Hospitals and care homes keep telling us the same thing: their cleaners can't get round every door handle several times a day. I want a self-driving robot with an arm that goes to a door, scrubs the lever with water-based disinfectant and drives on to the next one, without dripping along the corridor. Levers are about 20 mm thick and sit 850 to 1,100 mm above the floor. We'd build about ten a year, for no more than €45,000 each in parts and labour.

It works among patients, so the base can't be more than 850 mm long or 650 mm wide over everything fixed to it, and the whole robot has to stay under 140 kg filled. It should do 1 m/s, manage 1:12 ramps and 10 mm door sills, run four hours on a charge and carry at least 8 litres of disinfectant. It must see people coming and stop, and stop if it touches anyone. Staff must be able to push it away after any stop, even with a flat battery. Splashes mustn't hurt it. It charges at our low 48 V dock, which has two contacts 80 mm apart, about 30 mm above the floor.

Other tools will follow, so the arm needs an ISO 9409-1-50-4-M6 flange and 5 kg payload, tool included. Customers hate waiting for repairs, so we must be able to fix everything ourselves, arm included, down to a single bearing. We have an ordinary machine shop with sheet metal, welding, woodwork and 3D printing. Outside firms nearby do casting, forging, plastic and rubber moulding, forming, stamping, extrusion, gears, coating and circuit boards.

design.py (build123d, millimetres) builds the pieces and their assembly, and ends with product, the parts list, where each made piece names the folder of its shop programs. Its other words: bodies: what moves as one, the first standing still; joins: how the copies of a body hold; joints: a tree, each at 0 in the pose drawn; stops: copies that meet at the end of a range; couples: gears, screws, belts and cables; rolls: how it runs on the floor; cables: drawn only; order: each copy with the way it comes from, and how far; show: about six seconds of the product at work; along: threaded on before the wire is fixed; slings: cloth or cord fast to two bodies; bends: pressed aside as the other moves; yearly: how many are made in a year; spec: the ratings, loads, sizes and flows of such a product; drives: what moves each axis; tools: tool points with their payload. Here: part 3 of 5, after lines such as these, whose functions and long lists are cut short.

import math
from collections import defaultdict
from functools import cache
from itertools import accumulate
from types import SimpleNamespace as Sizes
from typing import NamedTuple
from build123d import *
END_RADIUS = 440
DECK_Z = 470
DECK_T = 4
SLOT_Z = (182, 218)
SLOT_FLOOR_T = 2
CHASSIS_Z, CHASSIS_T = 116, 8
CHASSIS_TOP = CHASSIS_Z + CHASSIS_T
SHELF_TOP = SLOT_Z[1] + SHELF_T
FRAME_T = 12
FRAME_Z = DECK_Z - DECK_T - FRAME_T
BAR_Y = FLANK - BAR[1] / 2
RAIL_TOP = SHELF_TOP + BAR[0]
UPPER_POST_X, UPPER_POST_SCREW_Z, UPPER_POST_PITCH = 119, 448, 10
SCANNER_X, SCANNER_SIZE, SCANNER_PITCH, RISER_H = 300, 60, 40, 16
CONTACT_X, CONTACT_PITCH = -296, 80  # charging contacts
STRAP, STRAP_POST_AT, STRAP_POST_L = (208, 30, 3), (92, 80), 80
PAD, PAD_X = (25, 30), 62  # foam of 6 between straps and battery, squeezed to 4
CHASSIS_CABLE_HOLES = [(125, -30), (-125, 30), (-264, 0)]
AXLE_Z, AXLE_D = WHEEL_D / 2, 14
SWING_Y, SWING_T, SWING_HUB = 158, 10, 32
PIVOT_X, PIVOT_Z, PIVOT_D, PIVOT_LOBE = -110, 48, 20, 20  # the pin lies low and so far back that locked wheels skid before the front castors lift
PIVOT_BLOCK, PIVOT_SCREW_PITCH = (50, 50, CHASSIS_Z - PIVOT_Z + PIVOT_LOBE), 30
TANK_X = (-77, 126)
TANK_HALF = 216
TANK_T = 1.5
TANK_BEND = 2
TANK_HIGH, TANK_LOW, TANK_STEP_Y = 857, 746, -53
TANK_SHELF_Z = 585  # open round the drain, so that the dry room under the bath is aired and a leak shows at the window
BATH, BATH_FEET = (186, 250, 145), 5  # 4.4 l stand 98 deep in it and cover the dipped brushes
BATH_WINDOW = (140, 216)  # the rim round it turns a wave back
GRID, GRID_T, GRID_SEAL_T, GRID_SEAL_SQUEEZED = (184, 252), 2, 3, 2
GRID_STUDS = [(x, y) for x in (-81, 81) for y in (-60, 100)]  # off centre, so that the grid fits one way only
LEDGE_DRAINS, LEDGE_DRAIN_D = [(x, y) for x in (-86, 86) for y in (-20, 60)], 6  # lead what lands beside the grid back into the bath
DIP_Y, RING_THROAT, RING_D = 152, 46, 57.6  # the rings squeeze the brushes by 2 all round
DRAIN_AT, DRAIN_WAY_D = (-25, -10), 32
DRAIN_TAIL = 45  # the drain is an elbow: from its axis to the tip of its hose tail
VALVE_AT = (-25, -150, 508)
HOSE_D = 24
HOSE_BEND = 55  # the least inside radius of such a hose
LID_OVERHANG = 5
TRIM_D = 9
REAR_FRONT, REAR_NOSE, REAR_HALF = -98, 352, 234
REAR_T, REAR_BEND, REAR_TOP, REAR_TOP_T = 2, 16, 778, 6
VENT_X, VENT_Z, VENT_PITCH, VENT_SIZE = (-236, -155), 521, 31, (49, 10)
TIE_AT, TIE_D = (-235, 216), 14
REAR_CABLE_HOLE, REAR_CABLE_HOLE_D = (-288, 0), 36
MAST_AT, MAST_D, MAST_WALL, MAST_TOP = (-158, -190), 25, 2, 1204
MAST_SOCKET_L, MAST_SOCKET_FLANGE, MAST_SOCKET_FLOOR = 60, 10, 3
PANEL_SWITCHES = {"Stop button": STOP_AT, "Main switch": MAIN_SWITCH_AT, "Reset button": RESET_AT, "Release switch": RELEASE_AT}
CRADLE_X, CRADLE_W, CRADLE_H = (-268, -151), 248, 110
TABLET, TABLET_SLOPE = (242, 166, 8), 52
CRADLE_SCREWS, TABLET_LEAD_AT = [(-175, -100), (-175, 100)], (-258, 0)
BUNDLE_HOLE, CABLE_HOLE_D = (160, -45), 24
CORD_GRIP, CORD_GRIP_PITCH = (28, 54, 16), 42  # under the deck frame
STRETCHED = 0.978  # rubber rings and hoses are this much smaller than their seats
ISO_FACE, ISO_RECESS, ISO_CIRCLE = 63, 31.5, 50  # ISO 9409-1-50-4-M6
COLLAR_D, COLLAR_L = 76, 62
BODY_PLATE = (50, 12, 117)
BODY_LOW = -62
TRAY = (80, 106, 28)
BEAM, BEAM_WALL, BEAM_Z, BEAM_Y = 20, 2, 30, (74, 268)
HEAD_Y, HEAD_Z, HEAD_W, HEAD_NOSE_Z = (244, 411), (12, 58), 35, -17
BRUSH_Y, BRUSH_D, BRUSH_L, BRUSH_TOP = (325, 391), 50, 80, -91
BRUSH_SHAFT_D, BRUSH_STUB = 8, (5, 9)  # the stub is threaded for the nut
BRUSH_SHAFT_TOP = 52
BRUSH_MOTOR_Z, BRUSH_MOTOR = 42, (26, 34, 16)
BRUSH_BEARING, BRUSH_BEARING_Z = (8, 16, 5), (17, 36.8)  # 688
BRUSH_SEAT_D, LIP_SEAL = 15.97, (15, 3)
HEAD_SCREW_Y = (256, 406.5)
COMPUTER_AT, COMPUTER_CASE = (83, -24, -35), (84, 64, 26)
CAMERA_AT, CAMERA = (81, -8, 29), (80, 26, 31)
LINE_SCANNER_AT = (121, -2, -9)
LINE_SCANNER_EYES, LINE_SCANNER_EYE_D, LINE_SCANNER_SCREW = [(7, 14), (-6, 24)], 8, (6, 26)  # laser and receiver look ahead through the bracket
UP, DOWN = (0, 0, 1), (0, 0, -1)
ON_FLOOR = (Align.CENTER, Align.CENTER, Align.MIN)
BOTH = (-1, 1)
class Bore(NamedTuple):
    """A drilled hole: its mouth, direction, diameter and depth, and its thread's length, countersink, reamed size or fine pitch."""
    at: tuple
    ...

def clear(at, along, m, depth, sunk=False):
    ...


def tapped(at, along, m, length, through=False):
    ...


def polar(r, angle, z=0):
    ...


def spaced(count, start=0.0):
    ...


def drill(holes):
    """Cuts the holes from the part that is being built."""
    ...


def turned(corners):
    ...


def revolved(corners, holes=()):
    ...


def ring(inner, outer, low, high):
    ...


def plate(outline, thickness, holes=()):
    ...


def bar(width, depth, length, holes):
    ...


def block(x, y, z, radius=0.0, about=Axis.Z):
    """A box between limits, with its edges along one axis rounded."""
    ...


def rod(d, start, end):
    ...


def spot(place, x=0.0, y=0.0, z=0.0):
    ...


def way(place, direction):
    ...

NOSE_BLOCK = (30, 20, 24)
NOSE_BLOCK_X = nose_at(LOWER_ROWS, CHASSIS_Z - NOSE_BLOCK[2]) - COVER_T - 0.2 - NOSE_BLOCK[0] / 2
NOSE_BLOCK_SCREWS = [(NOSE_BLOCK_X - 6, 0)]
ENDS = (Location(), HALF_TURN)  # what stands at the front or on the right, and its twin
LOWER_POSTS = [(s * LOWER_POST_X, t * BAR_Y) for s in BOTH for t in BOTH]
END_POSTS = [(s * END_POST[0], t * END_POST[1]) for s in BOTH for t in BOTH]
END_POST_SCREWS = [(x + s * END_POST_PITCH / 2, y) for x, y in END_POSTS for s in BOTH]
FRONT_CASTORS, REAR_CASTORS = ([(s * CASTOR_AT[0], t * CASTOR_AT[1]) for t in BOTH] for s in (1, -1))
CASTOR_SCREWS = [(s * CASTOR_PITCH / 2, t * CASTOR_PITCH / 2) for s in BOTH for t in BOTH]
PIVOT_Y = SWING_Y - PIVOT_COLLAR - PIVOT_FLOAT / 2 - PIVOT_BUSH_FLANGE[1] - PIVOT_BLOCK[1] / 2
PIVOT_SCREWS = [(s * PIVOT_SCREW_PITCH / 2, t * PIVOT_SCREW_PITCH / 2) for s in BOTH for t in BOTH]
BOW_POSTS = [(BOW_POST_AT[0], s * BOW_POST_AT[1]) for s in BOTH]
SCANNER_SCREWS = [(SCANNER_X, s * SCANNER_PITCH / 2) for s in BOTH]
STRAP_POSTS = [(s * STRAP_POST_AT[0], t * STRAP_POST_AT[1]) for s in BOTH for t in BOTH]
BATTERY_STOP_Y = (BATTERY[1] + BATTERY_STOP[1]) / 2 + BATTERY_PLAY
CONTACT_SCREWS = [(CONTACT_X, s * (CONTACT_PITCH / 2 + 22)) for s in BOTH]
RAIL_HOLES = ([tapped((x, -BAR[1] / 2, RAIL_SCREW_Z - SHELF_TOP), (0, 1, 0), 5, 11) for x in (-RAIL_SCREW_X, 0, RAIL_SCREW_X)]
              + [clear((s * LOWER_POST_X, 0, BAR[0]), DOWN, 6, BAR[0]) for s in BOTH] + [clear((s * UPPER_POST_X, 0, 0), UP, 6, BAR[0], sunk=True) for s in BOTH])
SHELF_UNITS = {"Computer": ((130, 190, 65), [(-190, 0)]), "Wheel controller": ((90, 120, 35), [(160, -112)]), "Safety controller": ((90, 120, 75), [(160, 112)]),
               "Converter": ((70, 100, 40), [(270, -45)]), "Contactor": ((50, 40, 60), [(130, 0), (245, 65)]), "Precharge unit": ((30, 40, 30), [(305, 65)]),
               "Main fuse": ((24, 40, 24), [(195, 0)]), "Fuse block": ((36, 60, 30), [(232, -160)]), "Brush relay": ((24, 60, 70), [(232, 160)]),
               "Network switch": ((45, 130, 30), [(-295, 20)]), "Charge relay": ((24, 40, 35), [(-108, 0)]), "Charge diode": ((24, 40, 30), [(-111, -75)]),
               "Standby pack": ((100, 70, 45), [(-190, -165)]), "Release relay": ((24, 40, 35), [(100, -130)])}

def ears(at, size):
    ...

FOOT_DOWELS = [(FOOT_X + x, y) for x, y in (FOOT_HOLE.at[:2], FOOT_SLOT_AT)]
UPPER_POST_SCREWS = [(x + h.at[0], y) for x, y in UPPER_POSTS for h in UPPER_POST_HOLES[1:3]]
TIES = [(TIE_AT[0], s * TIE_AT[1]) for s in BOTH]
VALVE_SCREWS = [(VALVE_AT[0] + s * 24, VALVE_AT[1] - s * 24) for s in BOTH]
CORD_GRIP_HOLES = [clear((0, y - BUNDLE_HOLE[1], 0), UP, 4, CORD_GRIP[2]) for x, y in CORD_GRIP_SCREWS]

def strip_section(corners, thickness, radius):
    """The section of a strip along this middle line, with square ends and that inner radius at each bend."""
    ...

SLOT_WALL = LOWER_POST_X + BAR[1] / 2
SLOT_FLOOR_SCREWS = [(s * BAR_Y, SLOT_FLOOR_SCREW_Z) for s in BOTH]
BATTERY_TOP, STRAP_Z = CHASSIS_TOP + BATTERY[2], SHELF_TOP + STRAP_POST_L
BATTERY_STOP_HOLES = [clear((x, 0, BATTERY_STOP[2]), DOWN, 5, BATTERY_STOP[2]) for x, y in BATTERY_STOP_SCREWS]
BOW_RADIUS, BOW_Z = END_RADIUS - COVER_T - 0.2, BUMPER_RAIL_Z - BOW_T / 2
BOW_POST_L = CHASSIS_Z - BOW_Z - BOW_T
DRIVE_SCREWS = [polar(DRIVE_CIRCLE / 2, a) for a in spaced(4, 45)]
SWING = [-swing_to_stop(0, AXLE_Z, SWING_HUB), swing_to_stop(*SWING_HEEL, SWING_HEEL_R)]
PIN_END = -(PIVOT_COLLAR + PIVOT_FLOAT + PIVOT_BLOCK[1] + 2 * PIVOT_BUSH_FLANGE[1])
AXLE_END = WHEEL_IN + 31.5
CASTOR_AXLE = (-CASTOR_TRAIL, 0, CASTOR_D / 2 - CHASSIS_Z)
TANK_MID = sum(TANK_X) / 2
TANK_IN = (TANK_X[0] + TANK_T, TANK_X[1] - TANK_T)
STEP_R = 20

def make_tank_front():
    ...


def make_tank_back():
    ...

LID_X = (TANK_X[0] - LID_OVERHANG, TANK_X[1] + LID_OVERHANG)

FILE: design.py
LID_Y = (-TANK_HALF - LID_OVERHANG, TANK_STEP_Y + LID_OVERHANG)
LID_GRIP, GRIP = (-58, -135), (20, 150, 10)
LID_GRIP_SCREWS = [(LID_GRIP[0], LID_GRIP[1] + s * 62) for s in BOTH]
GRIP_ANGLE, GRIP_ANGLE_T, GRIP_ANGLE_SCREWS = (20, 105, 10), 2, [(2, y) for y in (-34, 0, 34)]


def tank_lid_outline():
    with BuildSketch() as outline:
        with Locations((sum(LID_X) / 2, sum(LID_Y) / 2)):
            RectangleRounded(LID_X[1] - LID_X[0], LID_Y[1] - LID_Y[0], 6)
        with Locations(*LID_GRIP_SCREWS):
            Circle(2.25, mode=Mode.SUBTRACT)
    return outline.sketch


def make_tank_lid():
    return plate(tank_lid_outline(), TANK_T)


LID_GRIP_HOLES = [tapped((0, y - LID_GRIP[1], 0), UP, 4, GRIP[2], through=True) for x, y in LID_GRIP_SCREWS] + [tapped((x, y, GRIP[2]), DOWN, 3, GRIP[2], through=True) for x, y in GRIP_ANGLE_SCREWS]
GRIP_ANGLE_HOLES = [clear((x, y, GRIP_ANGLE_T), DOWN, 3, GRIP_ANGLE_T) for x, y in GRIP_ANGLE_SCREWS]


def make_lid_grip():
    return bar(*GRIP, LID_GRIP_HOLES)


def make_grip_angle():
    with BuildPart() as angle:
        Box(*GRIP_ANGLE, align=ON_FLOOR)
        with Locations((GRIP_ANGLE_T, 0, GRIP_ANGLE_T)):
            Box(*GRIP_ANGLE, align=ON_FLOOR, mode=Mode.SUBTRACT)
        drill(GRIP_ANGLE_HOLES)
    return angle.part


def trim_along(path):
    start = Plane(path.position_at(0), z_dir=path.tangent_at(0))
    return Solid.sweep(Face(Wire.make_circle(TRIM_D / 2, start)), path, is_frenet=False)


def make_lid_trim():
    edge = Pos(0, 0, TANK_T / 2) * tank_lid_outline().face().outer_wire()
    with BuildPart() as trim:
        add(trim_along(edge))
        extrude(Face(tank_lid_outline().face().outer_wire()), amount=TANK_T, dir=UP, mode=Mode.SUBTRACT)
    return trim.part


def make_rim_trim():
    back, front, y, top = TANK_X[0] + TANK_T / 2, TANK_X[1] - TANK_T / 2, TANK_HALF - TANK_T / 2, TANK_HIGH - TRIM_D / 2 - 1
    with BuildLine() as rim:
        for x, s in ((front, 1), (back, -1)):
            Line((x, TANK_STEP_Y, top), (x, TANK_STEP_Y, TANK_LOW + STEP_R))
            TangentArc((x, TANK_STEP_Y, TANK_LOW + STEP_R), (x, TANK_STEP_Y + STEP_R, TANK_LOW), tangent=DOWN)
            Line((x, TANK_STEP_Y + STEP_R, TANK_LOW), (x, y - 5, TANK_LOW))
            TangentArc((x, y - 5, TANK_LOW), (x - 5 * s, y, TANK_LOW), tangent=(0, 1, 0))
        Line((front - 5, y, TANK_LOW), (back + 5, y, TANK_LOW))
    with BuildPart() as trim:
        add(trim_along(rim.wire()))
        add([make_tank_front(), make_tank_back()], mode=Mode.SUBTRACT)
    return trim.part


PARTITION_Y = TANK_STEP_Y - TRIM_D / 2 - 0.5
WET_ROOM = (TANK_IN[1] - TANK_IN[0], TANK_HALF - TANK_T - PARTITION_Y)
BATH_Y, BATH_Z = PARTITION_Y + WET_ROOM[1] / 2, TANK_SHELF_Z + BATH_FEET
BATH_PLACE = Pos(TANK_MID, BATH_Y, BATH_Z)
BATH_RIM_T = 3
RING_SPOTS = [(s * (BRUSH_Y[1] - BRUSH_Y[0]) / 2, DIP_Y - BATH_Y) for s in BOTH]
BATH_DRAIN = (DRAIN_AT[0] - TANK_MID, DRAIN_AT[1] - BATH_Y)
DRAIN_D = 21  # the fitting's weld-in spigot, as for a pipe of 1/2 inch


def make_bath():
    x, t = BATH[0] / 2 - TANK_T / 2, TANK_T
    with BuildPart() as bath:
        extrude(Plane.XZ * strip_section([(-x, BATH[2]), (-x, t / 2), (x, t / 2), (x, BATH[2])], t, TANK_BEND), amount=BATH[1] / 2, both=True)
        drill([Bore((*BATH_DRAIN, 0), UP, DRAIN_D + 0.4, t)])
    return bath.part

def bath_end_outline():
    with BuildSketch() as outline:
        Rectangle(BATH[0], BATH[2], align=(Align.CENTER, Align.MIN))
        fillet(outline.vertices().group_by(Axis.Y)[0], TANK_BEND + TANK_T)
        with Locations(*[(s * (BATH[0] / 2 - 25), 0) for s in BOTH]):
            RectangleRounded(20, 2 * BATH_FEET, 2)
    return outline.sketch


def make_bath_end():
    return plate(bath_end_outline(), TANK_T)


def bath_rim_outline():  # welded tight to casing and partition all round
    with BuildSketch() as outline:
        Rectangle(*WET_ROOM)
        fillet(outline.vertices().sort_by_distance((-WET_ROOM[0], WET_ROOM[1], 0))[0], TANK_BEND)  # in the casing's bend
        RectangleRounded(*BATH_WINDOW, 20, mode=Mode.SUBTRACT)
        with Locations(*LEDGE_DRAINS):
            Circle(LEDGE_DRAIN_D / 2, mode=Mode.SUBTRACT)
    return outline.sketch


def make_bath_rim():
    return plate(bath_rim_outline(), BATH_RIM_T)


def make_weld_stud():
    return revolved([(0, 0), (3.25, 0), (3.25, 1), (2.5, 1), (2.5, 16, 0.5), (0, 16)])


def make_knurled_nut():  # DIN 466, M5
    return revolved([(2.5, 0), (5, 0), (5, 6.5), (10, 6.5, 0.4), (10, 11.5, 0.4), (2.5, 11.5)])


def grid_blank():
    with BuildSketch() as outline:
        RectangleRounded(*GRID, 8)
        with Locations(*GRID_STUDS):
            Circle(3.5, mode=Mode.SUBTRACT)
        with Locations(*[(math.copysign(GRID[0] / 2, x), y) for x, y in LEDGE_DRAINS]):
            SlotOverall(4 * LEDGE_DRAIN_D, 2 * LEDGE_DRAIN_D, mode=Mode.SUBTRACT)
    return outline.sketch


def grid_seal_outline():
    with BuildSketch() as outline:
        add(grid_blank())
        RectangleRounded(BATH_WINDOW[0] + 6, BATH_WINDOW[1] + 12, 20, mode=Mode.SUBTRACT)
    return outline.sketch


def make_grid_seal():
    return plate(grid_seal_outline(), GRID_SEAL_T)


def grid_outline():  # shuts the bath but for the two rings, and drain slots where the liquid rocks least
    with BuildSketch() as outline:
        add(grid_blank())
        with Locations(*RING_SPOTS):
            Circle(RING_D / 2 + 0.2, mode=Mode.SUBTRACT)
        with Locations((0, -30)), GridLocations(0, 44, 1, 3):
            SlotOverall(34, 3, rotation=90, mode=Mode.SUBTRACT)
    return outline.sketch


def make_stripping_grid():
    return plate(grid_outline(), GRID_T)


RING_ENDS, RING_FLANGE = (-8, 9), (62, 2)  # from the grid's underside
RING_SECTION = [(RING_D / 2 - 1.3, RING_ENDS[0]), (RING_D / 2, RING_ENDS[0], 0.3), (RING_D / 2, -RING_FLANGE[1]), (RING_FLANGE[0] / 2, -RING_FLANGE[1]), (RING_FLANGE[0] / 2, 0), (RING_D / 2, 0),
                (RING_D / 2, RING_ENDS[1], 0.3), (RING_D / 2 - 1.3, RING_ENDS[1]), (RING_THROAT / 2, 1.2), (RING_THROAT / 2, -0.2)]


def make_stripping_ring():  # a cone of 30 degrees leads the bristles in from either side
    return revolved(RING_SECTION)


def make_canister():
    with BuildPart() as canister:
        add(block((-94, 94), (-72, 72), (0, 215), 20))
        add(rod(50, (55, 0, 215), (55, 0, 245)))
        add(block((-80, 15), (-12, 12), (215, 250), 10, Axis.Y))
        add(block((-62, -3), (-12, 12), (215, 236)), mode=Mode.SUBTRACT)
    return canister.part


HOSE_BORE = 16
BARBS = [(HOSE_BORE / 2 + rise, z) for rise, z in ((-0.5, 0), (0.6, 5), (0, 5), (0.6, 10), (0, 10))]  # from the tip of a hose tail


DRAIN_COLLAR, TAIL_BORE, VALVE_TAIL, HOSE_GRIP = (26, 3), 12, 42, 19


def make_drain_fitting():  # its tail lies level with the valve's
    r, (collar, t), drop = DRAIN_D / 2, DRAIN_COLLAR, VALVE_AT[2] - BATH_Z
    with BuildPart() as fitting:
        revolve(turned([(0, drop - r), (r, drop - r, 2), (r, -t), (collar / 2, -t), (collar / 2, 0), (r, 0), (r, TANK_T), (0, TANK_T)]), Axis.Z)
        add(Plane((DRAIN_TAIL, 0, drop), z_dir=(-1, 0, 0)) * revolved([(0, 0), *BARBS, (HOSE_BORE / 2, DRAIN_TAIL), (0, DRAIN_TAIL)]))
        add([rod(TAIL_BORE + 2, (0, 0, drop - TAIL_BORE / 2 - 0.5), (0, 0, TANK_T)), rod(TAIL_BORE, (0, 0, drop), (DRAIN_TAIL, 0, drop))], mode=Mode.SUBTRACT)
    return fitting.part


def hose(corners):
    with BuildLine() as path:
        FilletPolyline(*corners, radius=HOSE_BEND + HOSE_D / 2)
    start = Plane(corners[0], z_dir=Vector(corners[1]) - Vector(corners[0]))
    with BuildPart() as tube:
        sweep(Face(Wire.make_circle(HOSE_D / 2, start), [Wire.make_circle(STRETCHED * HOSE_BORE / 2, start)]), path.wire())
    return tube.part


def make_drain_hose():  # one level bow from the elbow to the valve
    (x, y), (valve_x, valve_y, z) = DRAIN_AT, VALVE_AT
    bow = x + DRAIN_TAIL + HOSE_BEND + HOSE_D / 2
    return hose([(x + DRAIN_TAIL - HOSE_GRIP, y, z), (bow, y, z), (bow, valve_y, z), (valve_x + VALVE_TAIL - HOSE_GRIP, valve_y, z)])


OUTLET = [Vector(VALVE_AT) + corner for corner in ((0, VALVE_TAIL - HOSE_GRIP, 0), (0, 112, 0), (135, 112, 40), (135, -46, 20), (-35, -46, 8))]


def make_outlet_hose():  # stowed in one coil over the drain hose, with its end across the window
    return hose(OUTLET)


def make_drain_valve():
    foot = DECK_Z - VALVE_AT[2]
    with BuildPart() as valve:
        add(block((-22, 22), (-17, 22), (-16, 16), 8))
        add([Plane(tip, z_dir=-Vector(tip)) * revolved([(0, 0), *BARBS, (HOSE_BORE / 2, VALVE_TAIL), (0, VALVE_TAIL)]) for tip in ((VALVE_TAIL, 0, 0), (0, VALVE_TAIL, 0))])
        add(block((-10, 10), (-10, 10), (foot, 0)))
        add(Rot(0, 0, -45) * block((-41, 41), (-8, 8), (foot, foot + 3), 4))
        add(rod(14, (0, 0, 16), (0, 0, 26)))
        add([rod(TAIL_BORE, (0, 0, 0), end) for end in ((VALVE_TAIL + 1, 0, 0), (0, VALVE_TAIL + 1, 0))], mode=Mode.SUBTRACT)
        drill([clear((x - VALVE_AT[0], y - VALVE_AT[1], foot), UP, 4, 3) for x, y in VALVE_SCREWS])
    return valve.part


def make_valve_handle():
    with BuildPart() as handle:
        add(rod(20, (0, 0, 26), (0, 0, 36)))
        with BuildSketch(Plane.XZ):
            with Locations((-17, 36), (17, 36)):
                SlotOverall(30, 16)
            with Locations((-20, 36), (20, 36)):  # eyes
                SlotOverall(16, 7, mode=Mode.SUBTRACT)
        extrude(amount=3, both=True)
    return handle.part


def make_antenna():
    with BuildPart() as antenna:
        with BuildSketch(Plane.XZ.offset(8)):
            with Locations((0, 76)):
                RectangleRounded(23, 153, 7)
        extrude(amount=13)
        add(block((-11, 34), (-21, 0), (128, 153), 2))
        add(block((14, 28), (-16, -5), (108, 128), 2))  # plug
        add(rod(20, (6, 0, 12), (6, -9, 12)))
    return antenna.part


# Rear housing, drawn in place

def rear_plan(inset=0.0):
    corner = REAR_BEND + REAR_T - inset
    with BuildSketch() as outline:
        with Locations((END_RADIUS - REAR_NOSE, 0)):
            Circle(END_RADIUS - inset)
        with Locations((REAR_FRONT - inset, 0)):
            Rectangle(400, 2 * (REAR_HALF - inset), align=(Align.MAX, Align.CENTER), mode=Mode.INTERSECT)
        fillet([v for v in outline.vertices() if abs(v.Y) > 100], corner)
    return outline.sketch.face()


REAR_WALL_H = REAR_TOP - REAR_TOP_T - DECK_Z
SEAM_ROOT = 0.4  # of the butt weld
LEAD_HOLE, LEAD_HOLE_D = (-198, 30), 12  # for the service lead
FRONT_SLOT, FRONT_SLOT_SIZE = (-186, 54), (40, 20, 6)
VENTS = [(x, VENT_Z + k * VENT_PITCH) for x in VENT_X for k in range(4)]


def make_rear_wall():
    with BuildPart() as wall:
        extrude(rear_plan() - rear_plan(REAR_T), amount=REAR_WALL_H, dir=UP)
        with BuildSketch(Plane.XZ):
            with Locations(*[(x, z - DECK_Z) for x, z in VENTS]):
                SlotOverall(*VENT_SIZE)
        extrude(amount=300, both=True, mode=Mode.SUBTRACT)
        add(block((REAR_FRONT - 3, REAR_FRONT + 1), (-SEAM_ROOT / 2, SEAM_ROOT / 2), (0, REAR_WALL_H)), mode=Mode.SUBTRACT)
        with BuildSketch(Plane.YZ.offset(REAR_FRONT)):
            with Locations(FRONT_SLOT):
                RectangleRounded(*FRONT_SLOT_SIZE)
        extrude(amount=-REAR_T, mode=Mode.SUBTRACT)
        drill([Bore((REAR_FRONT, *LEAD_HOLE), (-1, 0, 0), LEAD_HOLE_D, REAR_T + 1)])
    return wall.part


MAST_SCREWS = [(MAST_AT[0] + polar(27, a)[0], MAST_AT[1] + polar(27, a)[1]) for a in spaced(3, -50)]
REAR_TOP_HOLES = ([clear((x, y, REAR_TOP_T), DOWN, 5, REAR_TOP_T, sunk=True) for x, y in TIES]
                  + [clear((x, y, REAR_TOP_T), DOWN, 4, REAR_TOP_T) for x, y in MAST_SCREWS + CRADLE_SCREWS])
REAR_TOP_EDGE = 4


def rear_top_outline():
    with BuildSketch() as outline:
        add(rear_plan())
        with Locations(*PANEL_SWITCHES.values()):
            Circle(11.2, mode=Mode.SUBTRACT)
        with Locations(MAST_AT):
            Circle(MAST_D / 2 + 0.5, mode=Mode.SUBTRACT)
        with Locations(TABLET_LEAD_AT):
            Circle(LEAD_HOLE_D / 2, mode=Mode.SUBTRACT)
    return outline.sketch


def make_rear_top():
    with BuildPart() as top:
        extrude(rear_top_outline(), amount=REAR_TOP_T, dir=UP)
        fillet(top.faces().sort_by(Axis.Z)[-1].outer_wire().edges(), REAR_TOP_EDGE)
        drill(REAR_TOP_HOLES)
    return top.part


TIE_HOLES = [tapped((0, 0, 0), UP, 5, 12), tapped((0, 0, REAR_WALL_H), DOWN, 5, 12)]


def make_tie_post():
    return revolved([(0, 0), (TIE_D / 2, 0), (TIE_D / 2, REAR_WALL_H), (0, REAR_WALL_H)], TIE_HOLES)


MAST_SEAT = MAST_SOCKET_FLOOR - MAST_SOCKET_L - REAR_TOP_T
MAST_L = MAST_TOP - REAR_TOP - MAST_SEAT
MAST_SOCKET_SECTION = [(LEAD_HOLE_D / 2, -MAST_SOCKET_L), (16, -MAST_SOCKET_L, 0.5), (16, -MAST_SOCKET_FLANGE), (34, -MAST_SOCKET_FLANGE, 0.5), (34, 0, 0.3),
                       (MAST_D / 2 + 0.1, 0, 0.5), (MAST_D / 2 + 0.1, MAST_SOCKET_FLOOR - MAST_SOCKET_L), (LEAD_HOLE_D / 2, MAST_SOCKET_FLOOR - MAST_SOCKET_L)]
MAST_SOCKET_HOLES = [tapped((x - MAST_AT[0], y - MAST_AT[1], 0), DOWN, 4, MAST_SOCKET_FLANGE, through=True) for x, y in MAST_SCREWS]
MAST_SET = tapped((0, 19, 10), (0, -1, 0), 4, 6.6, through=True)
BEACON_SET = tapped((0, 16, -9), (0, -1, 0), 4, 3.6, through=True)


def make_mast():
    return ring(MAST_D / 2 - MAST_WALL, MAST_D / 2, 0, MAST_L)


def make_mast_socket():  # under the top; takes a push on the mast off its plastic foot
    return revolved(MAST_SOCKET_SECTION, MAST_SOCKET_HOLES)


def make_mast_foot():
    r = MAST_D / 2 + 0.1
    return revolved([(r, 0), (35, 0), (35, 4, 1.5), (19, 5), (19, 15, 2), (r, 15)],
                    [MAST_SET, *[clear((x - MAST_AT[0], y - MAST_AT[1], 4.6), DOWN, 4, 5, sunk=True) for x, y in MAST_SCREWS]])


def make_beacon_base():
    r = MAST_D / 2 + 0.1
    return revolved([(r, -18), (15, -18), (15, 0), (17, 0), (21, 30), (30, 40), (35, 40), (35, 48), (0, 48), (0, 6), (8, 6), (8, 0), (r, 0)], [BEACON_SET])


def make_beacon_dome():
    with BuildPart() as dome:
        with BuildSketch(Plane.XZ):
            with BuildLine():
                Polyline((0, 48), (35, 48), (35, 41), (37, 41), (37, 49), (36, 50), (36, 54), (33, 56), (32, 72))
                TangentArc((32, 72), (0, 102), tangent=(-1, 16))
                Line((0, 102), (0, 48))
            make_face()
        revolve(axis=Axis.Z)
        with Locations((0, 0, 57)), PolarLocations(33, 36):  # flutes of the lens
            Box(2.6, 1.5, 22, align=ON_FLOOR, mode=Mode.SUBTRACT)
    return dome.part


def panel_switch(head):
    return revolved([(0, -16), (11, -16), (11, 0), (15, 0), (15, 8), *head])


def make_contact_block():
    return revolved([(0, -48), (15, -48), (15, -REAR_TOP_T), (11, -REAR_TOP_T), (11, -18), (0, -18)])


def make_stop_button():
    return panel_switch([(12, 8), (12, 18), (20, 20), (20, 28, 3), (0, 31)])


def make_main_switch():
    return panel_switch([(10, 8), (10, 14, 2), (0, 14)])


def make_reset_button():
    return panel_switch([(11, 8), (11, 10, 1), (0, 10)])


def make_release_switch():
    with BuildPart() as switch:
        add(panel_switch([(11, 8), (11, 11, 1), (0, 11)]))
        add(block((-3, 3), (-13, 13), (10, 24), 2))  # knob
    return switch.part


TABLET_PLACE = Pos(CRADLE_X[0] + 15, 0, REAR_TOP + 16) * Rot(0, -TABLET_SLOPE, 0)


CRADLE_BACK, CRADLE_HOOK, CRADLE_HOOK_T, TABLET_PLAY = 108, 6, 3, 0.4  # the hook runs over the tablet's bezel


def make_cradle():
    back, front, half, top = *CRADLE_X, CRADLE_W / 2, TABLET[2] + TABLET_PLAY
    slope = Pos(0, 0, -REAR_TOP) * TABLET_PLACE
    lip, heel, crest = [(p.X, p.Z) for p in (spot(slope, x, 0, z) for x, z in ((0, top + CRADLE_HOOK_T), (0, 0), (CRADLE_BACK, 0)))]
    with BuildPart() as cradle:
        with BuildSketch(Plane.XZ) as side:
            Polygon((back, 0), (front, 0), (front, CRADLE_H), (crest[0] + 7, CRADLE_H), crest, heel, lip, (back, lip[1] - 4), align=None)
            for corner, r in (((front, CRADLE_H), 16), ((crest[0] + 7, CRADLE_H), 9)):
                fillet(side.vertices().sort_by_distance(corner)[0], r)
        extrude(amount=half, both=True)
        channel = block((0, CRADLE_BACK - 4), (-half, half), (0, top + CRADLE_HOOK_T))  # the tablet slides down into it
        room = block((0, CRADLE_BACK), (-TABLET[0] / 2 - TABLET_PLAY, TABLET[0] / 2 + TABLET_PLAY), (0, top))
        screen = block((CRADLE_HOOK, CRADLE_BACK), (CRADLE_HOOK - TABLET[0] / 2, TABLET[0] / 2 - CRADLE_HOOK), (0, CRADLE_H))
        add(slope * (channel - room - screen))
        with BuildSketch(Plane.XZ):  # the window toward the tank
            Polygon((heel[0] + 16, 10), (front + 1, 10), (front + 1, CRADLE_H - 16), (crest[0] + 6, CRADLE_H - 16), align=None)
        extrude(amount=half - 6, both=True, mode=Mode.SUBTRACT)
        drill([Bore((x, y, 0), UP, 5, 10) for x, y in CRADLE_SCREWS] + [Bore((*TABLET_LEAD_AT, 0), UP, 16, 24)])  # inserts and charging plug
    return cradle.part


def make_tablet():
    with BuildPart() as tablet:
        add(block((0, TABLET[1]), (-TABLET[0] / 2, TABLET[0] / 2), (0, TABLET[2]), 9))
        x, y = TABLET[1] - 13, TABLET[0] / 2 - 20
        with BuildSketch():  # camera, with its lens and flash
            with Locations((x, y)):
                SlotOverall(26, 13, rotation=90)
        extrude(amount=-1)
        add([rod(d, (x, y + shift, -1), (x, y + shift, -0.5)) for d, shift in ((8, -6), (4, 7))], mode=Mode.SUBTRACT)
    return tablet.part


# Tool, drawn from the middle of the flange

AHEAD, BACK = (0, 1, 0), (0, -1, 0)
TOOL_BOLTS = [(x, 0, z) for x, z, _ in (polar(ISO_CIRCLE / 2, a) for a in spaced(4, 45))]
COLLAR_WEB = 12
SLEEVE_D, SLEEVE_FLANGE = 8, (13, 1.5)
WING_Z = COMPUTER_AT[2] + COMPUTER_CASE[2]
COMPUTER_SCREWS = [(COMPUTER_AT[0] + s * 20, COMPUTER_AT[1] - 16) for s in BOTH]
BRACKET_T = 5
WING_LEAD_AT = (49, -40)  # for the yellow lead
LINE_SCANNER_FIXING = clear((LINE_SCANNER_AT[0] + LINE_SCANNER_SCREW[0], 4, LINE_SCANNER_AT[2] + LINE_SCANNER_SCREW[1]), BACK, 3, 4)


def make_sensor_bracket():
    x, y, z = CAMERA_AT
    with BuildPart() as bracket:
        add(rod(COLLAR_D, (0, 0, 0), (0, COLLAR_L, 0)))
        add(rod(ISO_RECESS - 0.3, (0, -5, 0), (0, 0, 0)))  # pilot, ISO 9409-1
        add(block((20, 135), (0, 16), (WING_Z, WING_Z + BRACKET_T), 3))
        add(block((COMPUTER_AT[0] - 38, 135), (-48, 16), (WING_Z, WING_Z + BRACKET_T), 3))
        add(block((20, x + 20), (0, 6), (WING_Z, z)))
        add(block((x - 32, x + 26), (y - 14, 10), (z - BRACKET_T, z), 3))
        for u in (x - 28, x + 14):  # struts under the camera
            with BuildSketch(Plane.YZ.offset(u)):
                Polygon((-36, WING_Z + 1), (3, WING_Z + 1), (3, z - 1), (y - 12, z - 1), align=None)
            extrude(amount=BRACKET_T)
        add(block((107, 135), (0, 4), (WING_Z, 24), 2, Axis.Y))  # plate of the line scanner
        add(rod(24, (30, 10, 18), (30, -12, 18)) & block((0, 60), (0, 20), (0, 40)))
        add(rod(26, (0, COLLAR_WEB, 0), (0, COLLAR_L, 0)), mode=Mode.SUBTRACT)
        drill([Bore(at, AHEAD, SLEEVE_D + 0.4, COLLAR_WEB) for at in TOOL_BOLTS] + [Bore((u, COLLAR_L, w), BACK, SLEEVE_FLANGE[0] + 1, COLLAR_L - COLLAR_WEB) for u, _, w in TOOL_BOLTS])
        drill([Bore((0, 0, -ISO_CIRCLE / 2), AHEAD, 6.4, 7), Bore((0, 40, 0), (0.6, 0, 0.8), 8, 45)])
        drill([Bore((u, COLLAR_L, w), BACK, 5, 10) for u, w in TOOL_BODY_SCREWS])
        drill([clear((u, v, WING_Z), UP, 3, BRACKET_T) for u, v in COMPUTER_SCREWS] + [clear((x - 6, y - 6, z), DOWN, 4, BRACKET_T), Bore((x - 6, y - 6, WING_Z), UP, 8, BRACKET_T)])
        drill([Bore((*WING_LEAD_AT, WING_Z), UP, 3.5, BRACKET_T), LINE_SCANNER_FIXING, *[Bore((LINE_SCANNER_AT[0] + u, 0, LINE_SCANNER_AT[2] + w), AHEAD, LINE_SCANNER_EYE_D + 1, 4) for u, w in LINE_SCANNER_EYES]])
    return bracket.part


def make_bolt_sleeve():  # takes the bolt's preload off the nylon
    r, flange, t = SLEEVE_D / 2, SLEEVE_FLANGE[0] / 2, SLEEVE_FLANGE[1]
    return revolved([(3.2, -COLLAR_WEB), (r, -COLLAR_WEB, 0.3), (r, 0), (flange, 0), (flange, t), (3.2, t)])


TOOL_BODY_SCREWS = [(-20, 0), (20, 0), (0, -27)]
BEAM_SCREW_Y = (BEAM_Y[0] + 10, BEAM_Y[0] + 28, BEAM_Y[1] - 18, BEAM_Y[1] - 7)
BEAM_ENTRY, BEAM_ENTRY_D = (0, 150, BEAM_Z - BEAM / 2), 8  # for the motor leads
BEAM_HOLES = [clear((-BEAM / 2, y, BEAM_Z), (1, 0, 0), 3, BEAM) for y in BEAM_SCREW_Y] + [Bore(BEAM_ENTRY, UP, BEAM_ENTRY_D, BEAM_WALL + 1)]
DRIVER_AT = (0, 128, BODY_LOW + 3)
GLUE_LINE, GLUE_PORT_D = 0.2, 2.5  # round the beam in its two sockets
BODY_SOCKET_L = 38
GLAND_X, GLAND_Z, GLAND_WALL = (10.5, -10.5), -49.5, 6  # the driver's two control leads come in through the back plate
GLAND_D, GLAND_THREAD, GLAND_FLATS, GLAND_NUT_T = 12, 10, 15, 3  # M12 x 1.5
DRIVER_PLUG_Y = -38


def beam_socket(y):
    half = BEAM / 2 + GLUE_LINE
    return block((-half, half), y, (BEAM_Z - half, BEAM_Z + half))


def glue_port(y):  # epoxy is pressed in here until it shows all round the socket's mouth
    return Bore((0, y, BEAM_Z - BEAM), UP, GLUE_PORT_D, BEAM / 2)


def beam_screw_holes(spots):
    return [h for y in spots for h in (clear((-HEAD_W / 2, y, BEAM_Z), (1, 0, 0), 3, HEAD_W / 2), Bore((HEAD_W / 2, y, BEAM_Z), (-1, 0, 0), 4, HEAD_W / 2))]


def make_tool_body():
    back, front = COLLAR_L, COLLAR_L + BODY_PLATE[1]
    with BuildPart() as body:
        add(block((-BODY_PLATE[0] / 2 - 2, BODY_PLATE[0] / 2 + 2), (back, front), (BODY_LOW, BODY_LOW + BODY_PLATE[2]), 5, Axis.Y))
        add(block((-TRAY[0] / 2, TRAY[0] / 2), (front - 1, front + TRAY[1]), (BODY_LOW, BODY_LOW + TRAY[2]), 4))
        add(block((3 - TRAY[0] / 2, TRAY[0] / 2 - 3), (front + 2, front + TRAY[1] - 3), (BODY_LOW + 3, BODY_LOW + TRAY[2]), 2), mode=Mode.SUBTRACT)
        add(block((-HEAD_W / 2, HEAD_W / 2), (front, front + BODY_SOCKET_L), (BEAM_Z - 15, BEAM_Z + 15), 3, Axis.Y))
        add(beam_socket((front, front + BODY_SOCKET_L)), mode=Mode.SUBTRACT)
        drill([clear((x, front, z), BACK, 4, BODY_PLATE[1]) for x, z in TOOL_BODY_SCREWS] + beam_screw_holes(BEAM_SCREW_Y[:2]))
        drill([Bore((0, front, 0), BACK, 10, BODY_PLATE[1]), Bore((0, front, BEAM_Z), BACK, 8, BODY_PLATE[1])])
        add(block((-23, 23), (back + GLAND_WALL, front + 3), (BODY_LOW + 3, GLAND_Z + 11.5)), mode=Mode.SUBTRACT)  # room for the glands' nuts
        drill([Bore((x, back, GLAND_Z), AHEAD, GLAND_D + 0.4, GLAND_WALL) for x in GLAND_X] + [glue_port(front + BODY_SOCKET_L / 2)])
    return body.part


def make_tool_beam():
    with BuildPart() as beam:
        with BuildSketch(Plane.XZ.offset(-BEAM_Y[1])):
            with Locations((0, BEAM_Z)):
                Rectangle(BEAM, BEAM)
                Rectangle(BEAM - 2 * BEAM_WALL, BEAM - 2 * BEAM_WALL, mode=Mode.SUBTRACT)
        extrude(amount=BEAM_Y[1] - BEAM_Y[0])
        drill(BEAM_HOLES)
    return beam.part


HEAD_LID_T = 2.5


def brush_motor_shape(play=0.0):
    w, length, h = BRUSH_MOTOR
    return [block((-w / 2 - play, w / 2 + play), (10 - length - play, 10 + play), (0, h + play)), block((-8 - play, 8 + play), (-length - 20 - play, 11 - length), (0, h + play), 0 if play else 5, Axis.Y)]


def make_brush_head():
    half, (low, high) = HEAD_W / 2, HEAD_Z
    with BuildPart() as head:
        add(block((-half, half), HEAD_Y, HEAD_Z, 4))
        add(block((-half, half), (BRUSH_Y[0] - 20, BRUSH_Y[0] + 20), (HEAD_NOSE_Z, low), 4))
        add(beam_socket((HEAD_Y[0], BEAM_Y[1])), mode=Mode.SUBTRACT)
        for y in BRUSH_Y:
            add([Pos(0, y, BRUSH_MOTOR_Z) * s for s in brush_motor_shape(0.2)], mode=Mode.SUBTRACT)
            drill([Bore((0, y, high), DOWN, BRUSH_SEAT_D, high - BRUSH_BEARING_Z[0]), Bore((0, y, high), DOWN, 12, high - HEAD_NOSE_Z)])
        drill([Bore((0, y, z), UP, *LIP_SEAL) for y, z in zip(BRUSH_Y, (HEAD_NOSE_Z, low))])  # seats of the lip seals
        add([block((-5, 15), (BEAM_Y[1], BEAM_Y[1] + 22), (BEAM_Z - 5, BRUSH_MOTOR_Z)), block((11, 15), (BEAM_Y[1], BRUSH_Y[1] - 28), (BEAM_Z + 3, BRUSH_MOTOR_Z)),
             block((3, 15), (BRUSH_Y[0] + 15, BRUSH_Y[1] - 28), (BEAM_Z + 3, BRUSH_MOTOR_Z))], mode=Mode.SUBTRACT)  # way for the motor leads
        drill(beam_screw_holes(BEAM_SCREW_Y[2:]) + [Bore((0, y, high), DOWN, 4, 8) for y in HEAD_SCREW_Y] + [glue_port((HEAD_Y[0] + BEAM_Y[1]) / 2)])
    return head.part


def make_head_lid():
    with BuildPart() as cover:
        add(block((-HEAD_W / 2, HEAD_W / 2), HEAD_Y, (0, HEAD_LID_T), 4))
        drill([clear((0, y, 0), UP, 3, HEAD_LID_T) for y in HEAD_SCREW_Y])
    return cover.part


def make_brush_motor():
    with BuildPart() as motor:
        add(brush_motor_shape())
        add(rod(12.2, (0, 0, 0), (0, 0, 12.1)), mode=Mode.SUBTRACT)
    return motor.part


BRUSH_LOW = BRUSH_TOP - BRUSH_L
BRUSH_TIP = BRUSH_LOW - BRUSH_STUB[1]
BRUSH_FLAT = 1
BRUSH_FLATS = ((BRUSH_LOW, BRUSH_LOW + 20), (BRUSH_MOTOR_Z + 0.2, BRUSH_SHAFT_TOP))  # for the brush and for the motor
BRUSH_SHAFT_SECTION = [(0, BRUSH_TIP), (BRUSH_STUB[0] / 2, BRUSH_TIP, 0.5), (BRUSH_STUB[0] / 2, BRUSH_LOW), (BRUSH_SHAFT_D / 2, BRUSH_LOW), (BRUSH_SHAFT_D / 2, BRUSH_SHAFT_TOP), (0, BRUSH_SHAFT_TOP)]
BRUSH_WASHER_T = 1.2


def brush_flat(z, play=0.0):
    return block((BRUSH_SHAFT_D / 2 - BRUSH_FLAT + play, BRUSH_SHAFT_D), (-BRUSH_SHAFT_D / 2, BRUSH_SHAFT_D / 2), z)


def make_brush_motor_shaft():  # hollow, with a flat
    z = (BRUSH_MOTOR_Z + 0.3, BRUSH_MOTOR_Z + 12)
    with BuildPart() as hub:
        add(rod(12, (0, 0, z[0]), (0, 0, z[1])))
        add(rod(BRUSH_SHAFT_D + 0.06, (0, 0, z[0]), (0, 0, BRUSH_SHAFT_TOP)) - brush_flat(z, 0.05), mode=Mode.SUBTRACT)
    return hub.part


SPACER_Z, SPACER_D = (BRUSH_BEARING_Z[0] + BRUSH_BEARING[2], BRUSH_BEARING_Z[1]), 14
SPACER_SECTION = [(BRUSH_SHAFT_D / 2 + 0.05, SPACER_Z[0]), (5.25, SPACER_Z[0]), (5.25, SPACER_Z[0] + 1), (SPACER_D / 2, SPACER_Z[0] + 1, 0.3),
                  (SPACER_D / 2, SPACER_Z[1] - 1, 0.3), (5.25, SPACER_Z[1] - 1), (5.25, SPACER_Z[1]), (BRUSH_SHAFT_D / 2 + 0.05, SPACER_Z[1])]
SPACER_SET = tapped((SPACER_D / 2, 0, sum(SPACER_Z) / 2), (-1, 0, 0), 3, 3.5, through=True)


def make_brush_spacer():  # its set screw holds the shaft between the two bearings
    return revolved(SPACER_SECTION, [SPACER_SET])


def make_brush_shaft():
    with BuildPart() as shaft:
        revolve(turned(BRUSH_SHAFT_SECTION), Axis.Z)
        add([brush_flat(z) for z in BRUSH_FLATS], mode=Mode.SUBTRACT)
    return shaft.part


def make_brush():
    """Rows of tufts, each row turned by half a tuft against the last."""
    rows, tufts, r, rise = 11, 14, BRUSH_D / 2 - 0.8, 0.8
    sections = []
    for k in range(2 * rows - 1):
        swell = rise * math.cos(k * math.pi / 2)
        points = [Vector(polar(r + swell * (-1) ** n, a, BRUSH_LOW + k * BRUSH_L / (2 * rows - 2))) for n, a in enumerate(spaced(2 * tufts))]
        sections.append(Wire([Edge.make_spline(points, periodic=True, parameters=list(range(2 * tufts + 1)))]))
    with BuildPart() as brush:
        add(Solid.make_loft(sections))
        add(rod(BRUSH_SHAFT_D + 0.1, (0, 0, BRUSH_LOW), (0, 0, BRUSH_TOP)) - brush_flat(BRUSH_FLATS[0], 0.05), mode=Mode.SUBTRACT)
    return brush.part


def make_brush_washer():
    return ring(2.65, 7.5, 0, BRUSH_WASHER_T)


def make_drip_collar():
    bore = STRETCHED * BRUSH_SHAFT_D / 2
    return revolved([(bore, 0), (10, 0), (10, 1.5), (6, 3), (6, 5), (bore, 5)])


def make_lip_seal():  # drawn unstrained
    return ring(BRUSH_SHAFT_D / 2 - 0.2, LIP_SEAL[0] / 2 + 0.25, 0, LIP_SEAL[1])


def make_brush_driver():
    with BuildPart() as driver:
        add(block((-24, 24), (-30, 30), (0, 14), 2))
        add(block((-20, 20), (-30, -20), (14, 22)))
        with Locations(*[(x, DRIVER_PLUG_Y, GLAND_Z - DRIVER_AT[2]) for x in GLAND_X]):  # plug-in terminals for the control leads
            Box(14, 9, 8, align=(Align.CENTER, Align.MIN, Align.CENTER))
    return driver.part


def make_cable_gland():
    with BuildPart() as gland:
        with BuildSketch():
            RegularPolygon(GLAND_FLATS / 2, 6, major_radius=False)
        extrude(amount=3)
        add(revolved([(0, -GLAND_THREAD), (GLAND_D / 2, -GLAND_THREAD, 0.6), (GLAND_D / 2, 3), (7, 3), (7, 16, 2.5), (0, 16)]))
        drill([Bore((0, 0, 16), DOWN, 6, 16 + GLAND_THREAD)])
    return gland.part


def make_gland_nut():
    with BuildPart() as nut:
        with BuildSketch():
            RegularPolygon(GLAND_FLATS / 2, 6, major_radius=False)
            Circle(GLAND_D / 2, mode=Mode.SUBTRACT)
        extrude(amount=GLAND_NUT_T)
    return nut.part


COMPUTER_HOLES = [tapped((x - COMPUTER_AT[0], y - COMPUTER_AT[1], COMPUTER_CASE[2]), DOWN, 3, 6) for x, y in COMPUTER_SCREWS]
CAMERA_HOLE = tapped((-6, -6, 0), UP, 4, 7)
LINE_SCANNER_HOLE = tapped((LINE_SCANNER_SCREW[0], 2, LINE_SCANNER_SCREW[1]), BACK, 3, 5)


def make_tool_computer():
    x, y, z = COMPUTER_CASE[0] / 2, COMPUTER_CASE[1] / 2, COMPUTER_CASE[2]
    with BuildPart() as case:
        add(block((-x, x), (-y, y), (0, z), 6))
        chamfer(case.faces().sort_by(Axis.Z)[0].edges(), 4)
        add(block((-x, x), (-y, y), (6, 6.8)) - block((0.6 - x, x - 0.6), (0.6 - y, y - 0.6), (6, 6.8), 5.4), mode=Mode.SUBTRACT)  # seam of the case
        add([block((x - 6, x), (v - 7, v + 7), (8, 21)) for v in (-1, 17)], mode=Mode.SUBTRACT)  # USB sockets
        add(block((x - 1, x + 14), (-25, -12), (10, 21), 2, Axis.X))  # network plug
        drill(COMPUTER_HOLES)
    return case.part


def make_camera():
    x, y, z = CAMERA[0] / 2, CAMERA[1] / 2, CAMERA[2]
    with BuildPart() as camera:
        add(block((-x, x), (-y, y), (0, z), 12))
        fillet(camera.edges().group_by(Axis.Z)[0] + camera.edges().group_by(Axis.Z)[-1], 4)
        add(rod(18, (0, y - 2, z / 2), (0, y, z / 2)), mode=Mode.SUBTRACT)  # lens
        add(block((-22, 22), (-y, 0.6 - y), (-5, 12), 4, Axis.Y), mode=Mode.SUBTRACT)  # panel in the back
        add(block((-x, x), (-0.4, 0.4), (0, z)) - block((0.6 - x, x - 0.6), (-0.4, 0.4), (0.6, z - 0.6), 3.4, Axis.Y), mode=Mode.SUBTRACT)  # seam of the case
        drill([CAMERA_HOLE])
    return camera.part


def make_line_scanner():
    with BuildPart() as scanner:
        add(block((-12, 12), (-6, 2), (8, 31), 1.5, Axis.Y))
        add(block((-11, -3), (-12, -6), (12, 28)))
        add([rod(3.6, (x, -7.5, z), (x, -6, z)) for x in (0, 9.5) for z in (22.5, 28.5)])  # screw heads
        x, z = LINE_SCANNER_EYES[0]
        add(rod(13, (x, -20, z), (x, -6, z)))  # tail of the line laser
        add([rod(LINE_SCANNER_EYE_D, (x, 2, z), (x, 8, z)) for x, z in LINE_SCANNER_EYES])
        add([rod(LINE_SCANNER_EYE_D - 2, (x, 7, z), (x, 8, z)) for x, z in LINE_SCANNER_EYES], mode=Mode.SUBTRACT)  # lenses
        drill([LINE_SCANNER_HOLE])
    return scanner.part


# Where each copy stands, what it moves with, and the order in which it goes in

AT, BODIES = defaultdict(list), defaultdict(list, base=[])
ORDER, JOINS, JOINTS, COUPLES, DRIVES, STOPS, WHEELS, SCREWS, GROMMETS = [], [], [], [], [], [], [], {}, {}
SCREW_NAMES = {"ISO4762": "Cap screw", "ISO10642": "Countersunk screw", "ISO7380": "Button screw", "ISO4026": "Set screw"}
CAP, SUNK, BUTTON, GRUB = SCREW_NAMES
STRONG = "High-tensile screw"  # class 12.9; all others are A2-70


def put(name, place=Location(), body="base"):
    AT[name].append(place)
    BODIES[body].append(f"{name}-{len(AT[name])}")
    return BODIES[body][-1]


def facing(at, direction):
    return Plane(at, z_dir=direction).location


def step(steps, copies, direction=None, travel=60, **words):
    steps.append({"put": [copies] if isinstance(copies, str) else list(copies), **({"from": list(direction), "travel": travel} if direction is not None else {}), **words})
    return copies


def group(name, steps):
    ORDER.append({"group": name, "steps": steps})
    return "@" + name


def screws(steps, standard, m, length, seats, body="base", name=None, path=None):
    """One screw on each seat, which faces along its own z; those that come from one side go in together."""
    name, sides = f"{name or SCREW_NAMES[standard]} M{m}x{length}", defaultdict(list)
    SCREWS[name] = (standard, m, length)
    for seat in seats:
        sides[tuple(round(c, 6) for c in way(seat, UP))].append(put(name, seat, body))
    for direction, copies in sides.items():
        step(steps, copies, path=path) if path else step(steps, copies, direction, length + 3)
    return [c for copies in sides.values() for c in copies]


def mouths(place, holes, lift=0.0):
    return [place * facing(Vector(h.at) - Vector(h.along) * lift, -Vector(h.along)) for h in holes]


def tops(spots, z, direction=UP):
    return [facing((x, y, z), direction) for x, y in spots]


def inserts(steps, m, length, seats, host, body="base"):
    for seat in seats:
        JOINS.append([step(steps, put(f"Insert M{m}x{length}", seat, body), way(seat, UP), length + 3), host, "press"])


def grommets(steps, d, t, seats, host, body="base"):
    GROMMETS[f"Grommet {d}x{t}"] = (d, t)
    for seat in seats:
        JOINS.append([step(steps, put(f"Grommet {d}x{t}", seat * Pos(0, 0, -t), body), way(seat, UP), 15), host, "snap"])


def hinge(name, on, moves, place, limits=None, **words):
    JOINTS.append({"name": name, "type": "hinge", "on": on, "moves": moves, "at": list(place.position), "axis": list(way(place, UP)), **({"range": limits} if limits else {}), **words})


def build_castor(steps, name, at, body):
    place, fork, wheel = Pos(*at, CHASSIS_Z), f"{name} fork", f"{name} wheel"
    axle = place * Pos(CASTOR_AXLE) * Rot(90, 0, 0)
    WHEELS.append([wheel, step(steps, [put("Castor plate", place, body), put("Castor fork", place, fork), put("Castor wheel", axle, wheel)], DOWN, 120)[2]])
    screws(steps, BUTTON, 6, 10, tops([(at[0] + u, at[1] + v) for u, v in CASTOR_SCREWS], CHASSIS_Z - 3, DOWN), body)
    hinge(fork, body, fork, place)
    hinge(wheel, fork, wheel, axle)

def build_running_gear(steps, chassis):
    for side, s, front, rear in zip(("right", "left"), BOTH, FRONT_CASTORS, REAR_CASTORS):
        arm_body, wheel_body, weldment, hanger, unit = f"{side} swing arm", f"{side} wheel", [], [], []
        place = Pos(0, s * SWING_Y, AXLE_Z) * Rot(-90 * s, 0, 0)
        out, pivot = way(place, UP), facing((PIVOT_X, s * SWING_Y, PIVOT_Z), (0, s, 0))
        arm = step(weldment, put("Swing arm", Pos(0, s * (SWING_Y + SWING_T / 2) + SWING_T / 2, 0) * Rot(90, 0, 0), arm_body))
        JOINS.append([step(weldment, put("Pivot pin", pivot, arm_body), -out, 20), arm, "weld"])  # MAG
        JOINS.append([step(weldment, put("Castor pad", Pos(*rear, CHASSIS_Z) * Rot(0, 0, 90 - 90 * s), arm_body), DOWN, 12), arm, "weld"])
        step(unit, group(f"{side} arm weldment", weldment))
        motor, axle = step(unit, [put("Wheel motor", place, arm_body), put("Wheel axle", place, wheel_body)], -out, 70)
        screws(unit, CAP, 4, 20, [place * Pos(x, y, SWING_T) for x, y, _ in DRIVE_SCREWS], arm_body)
        WHEELS.append([wheel_body, step(unit, put("Drive wheel", place, wheel_body), out, 60)])
        step(unit, put("Large washer", place * Pos(0, 0, AXLE_END + 0.5), wheel_body), out, 20)
        screws(unit, CAP, 5, 12, [place * Pos(0, 0, AXLE_END + 2)], wheel_body)  # only keeps the wheel on; the key drives it
        block_ = step(hanger, put("Pivot block", Pos(PIVOT_X, s * PIVOT_Y, CHASSIS_Z - PIVOT_BLOCK[2])))
        for t in BOTH:
            JOINS.append([step(hanger, put("Pivot bush", facing((PIVOT_X, s * PIVOT_Y + t * PIVOT_BLOCK[1] / 2, PIVOT_Z), (0, t, 0))), (0, t, 0), 25), block_, "press"])
        step(unit, group(f"{side} pivot", hanger), -out, 70)
        end = pivot * facing((0, 0, PIN_END), DOWN)
        step(unit, put("Pivot washer", end, arm_body), -out, 20)
        screws(unit, CAP, 8, 16, [end * Pos(0, 0, 1.5)], arm_body)
        step(steps, group(f"{side} drive", unit), DOWN, 130)
        screws(steps, SUNK, 6, 20, tops([(PIVOT_X + u, s * PIVOT_Y + v) for u, v in PIVOT_SCREWS], CHASSIS_TOP))
        hinge(arm_body, "base", arm_body, facing(pivot.position, (0, 1, 0)), SWING, holds_by="load")  # the floor sets it
        hinge(wheel_body, arm_body, wheel_body, place)
        STOPS.extend({"joint": arm_body, "at": angle, "between": [arm, chassis]} for angle in SWING)
        DRIVES.append({"joint": wheel_body, "by": [motor, axle], "rated": 11, "peak": 28, "speed": 900, "brake": True})
        build_castor(steps, f"{side} front castor", front, "base")
        build_castor(steps, f"{side} rear castor", rear, arm_body)


def build_battery(steps):
    """It is changed by hand over the right rail, with the bumpers and side plates off and the two straps undone."""
    step(steps, put("Battery", Pos(0, 0, CHASSIS_TOP)), UP, 140)
    step(steps, [put("Strap post", Pos(x, y, SHELF_TOP)) for x, y in STRAP_POSTS], UP, 100)
    for side, s in zip(("right", "left"), BOTH):
        padded, place = [], Pos(0, s * STRAP_POST_AT[1], STRAP_Z)
        strap = step(padded, put("Battery strap", place))
        JOINS.extend([pad, strap, "glue"] for pad in step(padded, [put("Battery pad", place * Pos(t * PAD_X, 0)) for t in BOTH], DOWN, 20))
        step(steps, group(f"{side} strap", padded), UP)
    step(steps, [put("Thumb screw", seat) for seat in tops(STRAP_POSTS, STRAP_Z + STRAP[2])], UP, 20)


def build_frame(steps):
    chassis = step(steps, put("Chassis", Pos(0, 0, CHASSIS_Z)))
    grommets(steps, CABLE_HOLE_D, CHASSIS_T, tops(CHASSIS_CABLE_HOLES, CHASSIS_TOP), chassis)
    build_running_gear(steps, chassis)
    step(steps, [put("Lower post", Pos(x, y, CHASSIS_TOP)) for x, y in LOWER_POSTS], UP)
    screws(steps, SUNK, 6, 20, tops(LOWER_POSTS, CHASSIS_Z, DOWN))
    for end in ENDS:
        stop = end * Pos(0, BATTERY_STOP_Y, CHASSIS_TOP)
        step(steps, put("Battery stop", stop), UP)
        screws(steps, CAP, 5, 16, mouths(stop, BATTERY_STOP_HOLES))
        step(steps, put("Nose block", end * Pos(NOSE_BLOCK_X, 0, CHASSIS_Z - NOSE_BLOCK[2])), DOWN, 30)
        screws(steps, CAP, 5, 30, [end * s for s in tops(NOSE_BLOCK_SCREWS, CHASSIS_Z - NOSE_BLOCK[2], DOWN)])
        step(steps, put("Scanner riser", end * Pos(SCANNER_X, 0, CHASSIS_TOP)), UP)
        step(steps, put("Navigation scanner", end * Pos(SCANNER_X, 0, CHASSIS_TOP + RISER_H)), UP, 100)
        screws(steps, SUNK, 4, 30, [end * s for s in tops(SCANNER_SCREWS, CHASSIS_Z, DOWN)])
        step(steps, [put("Bow post", end * Pos(x, y, CHASSIS_Z - BOW_POST_L)) for x, y in BOW_POSTS], DOWN, 30)
        step(steps, put("Bumper bow", end * Pos(0, 0, BOW_Z)), way(end, (1, 0, 0)))
        screws(steps, CAP, 8, 70, [end * s for s in tops(BOW_POSTS, CHASSIS_TOP)])
    step(steps, put("Charging contacts", Pos(CONTACT_X, 0, CHASSIS_Z)), DOWN, 120)
    screws(steps, CAP, 5, 12, tops(CONTACT_SCREWS, CHASSIS_Z - 5, DOWN))
    for end in ENDS:
        step(steps, put("Slot floor", end), UP, 160)
        screws(steps, BUTTON, 3, 8, [end * facing((SLOT_WALL + SLOT_FLOOR_T, y, z), (1, 0, 0)) for y, z in SLOT_FLOOR_SCREWS])
    shelf = []
    step(shelf, put("Shelf", Pos(0, 0, SLOT_Z[1])))
    step(shelf, [put("End post", Pos(x, y, SHELF_TOP)) for x, y in END_POSTS], UP)
    screws(shelf, SUNK, 6, 16, tops(END_POSTS, SLOT_Z[1], DOWN))
    for name, (size, spots) in SHELF_UNITS.items():
        step(shelf, [put(name, Pos(*at, SHELF_TOP)) for at in spots], UP, 240)
        screws(shelf, CAP, 4, 6, tops([ear for at in spots for ear in ears(at, size)], SHELF_TOP + 2))
    step(steps, group("shelf", shelf), UP, 130)
    for side, end in zip(("right", "left"), ENDS):
        flank, place = [], end * Pos(0, -BAR_Y, SHELF_TOP)
        step(flank, put("Rail", place))
        step(flank, [put("Upper post", end * Pos(s * UPPER_POST_X, -BAR_Y, RAIL_TOP)) for s in BOTH], UP)
        screws(flank, SUNK, 6, 40, mouths(place, RAIL_HOLES[5:]))
        step(steps, group(f"{side} rail", flank), UP, 240)
        screws(steps, CAP, 6, 45, mouths(place, RAIL_HOLES[3:5]))
    build_battery(steps)
    frame = step(steps, put("Deck frame", Pos(0, 0, FRAME_Z)), UP)
    screws(steps, SUNK, 4, 20, tops(UPPER_POST_SCREWS, FRAME_Z + FRAME_T))
    JOINS.extend([pin, frame, "press"] for pin in step(steps, [put("Foot dowel", Pos(x, y, DECK_Z - 13)) for x, y in FOOT_DOWELS], UP, 30))
    grip = Pos(*BUNDLE_HOLE, FRAME_Z - CORD_GRIP[2])
    step(steps, put("Cord grip", grip), DOWN, 30)
    screws(steps, CAP, 4, 25, mouths(grip, CORD_GRIP_HOLES))
    deck = []
    top = step(deck, put("Deck", Pos(0, 0, DECK_Z - DECK_T)))
    grommets(deck, CABLE_HOLE_D, DECK_T, tops([BUNDLE_HOLE], DECK_Z), top)
    grommets(deck, REAR_CABLE_HOLE_D, DECK_T, tops([REAR_CABLE_HOLE], DECK_Z), top)
    step(deck, [put("Tie post", Pos(x, y, DECK_Z)) for x, y in TIES], UP)
    screws(deck, SUNK, 5, 12, tops(TIES, DECK_Z - DECK_T, DOWN))
    step(steps, group("deck", deck), UP)
    screws(steps, SUNK, 5, 25, tops(END_POST_SCREWS, DECK_Z))
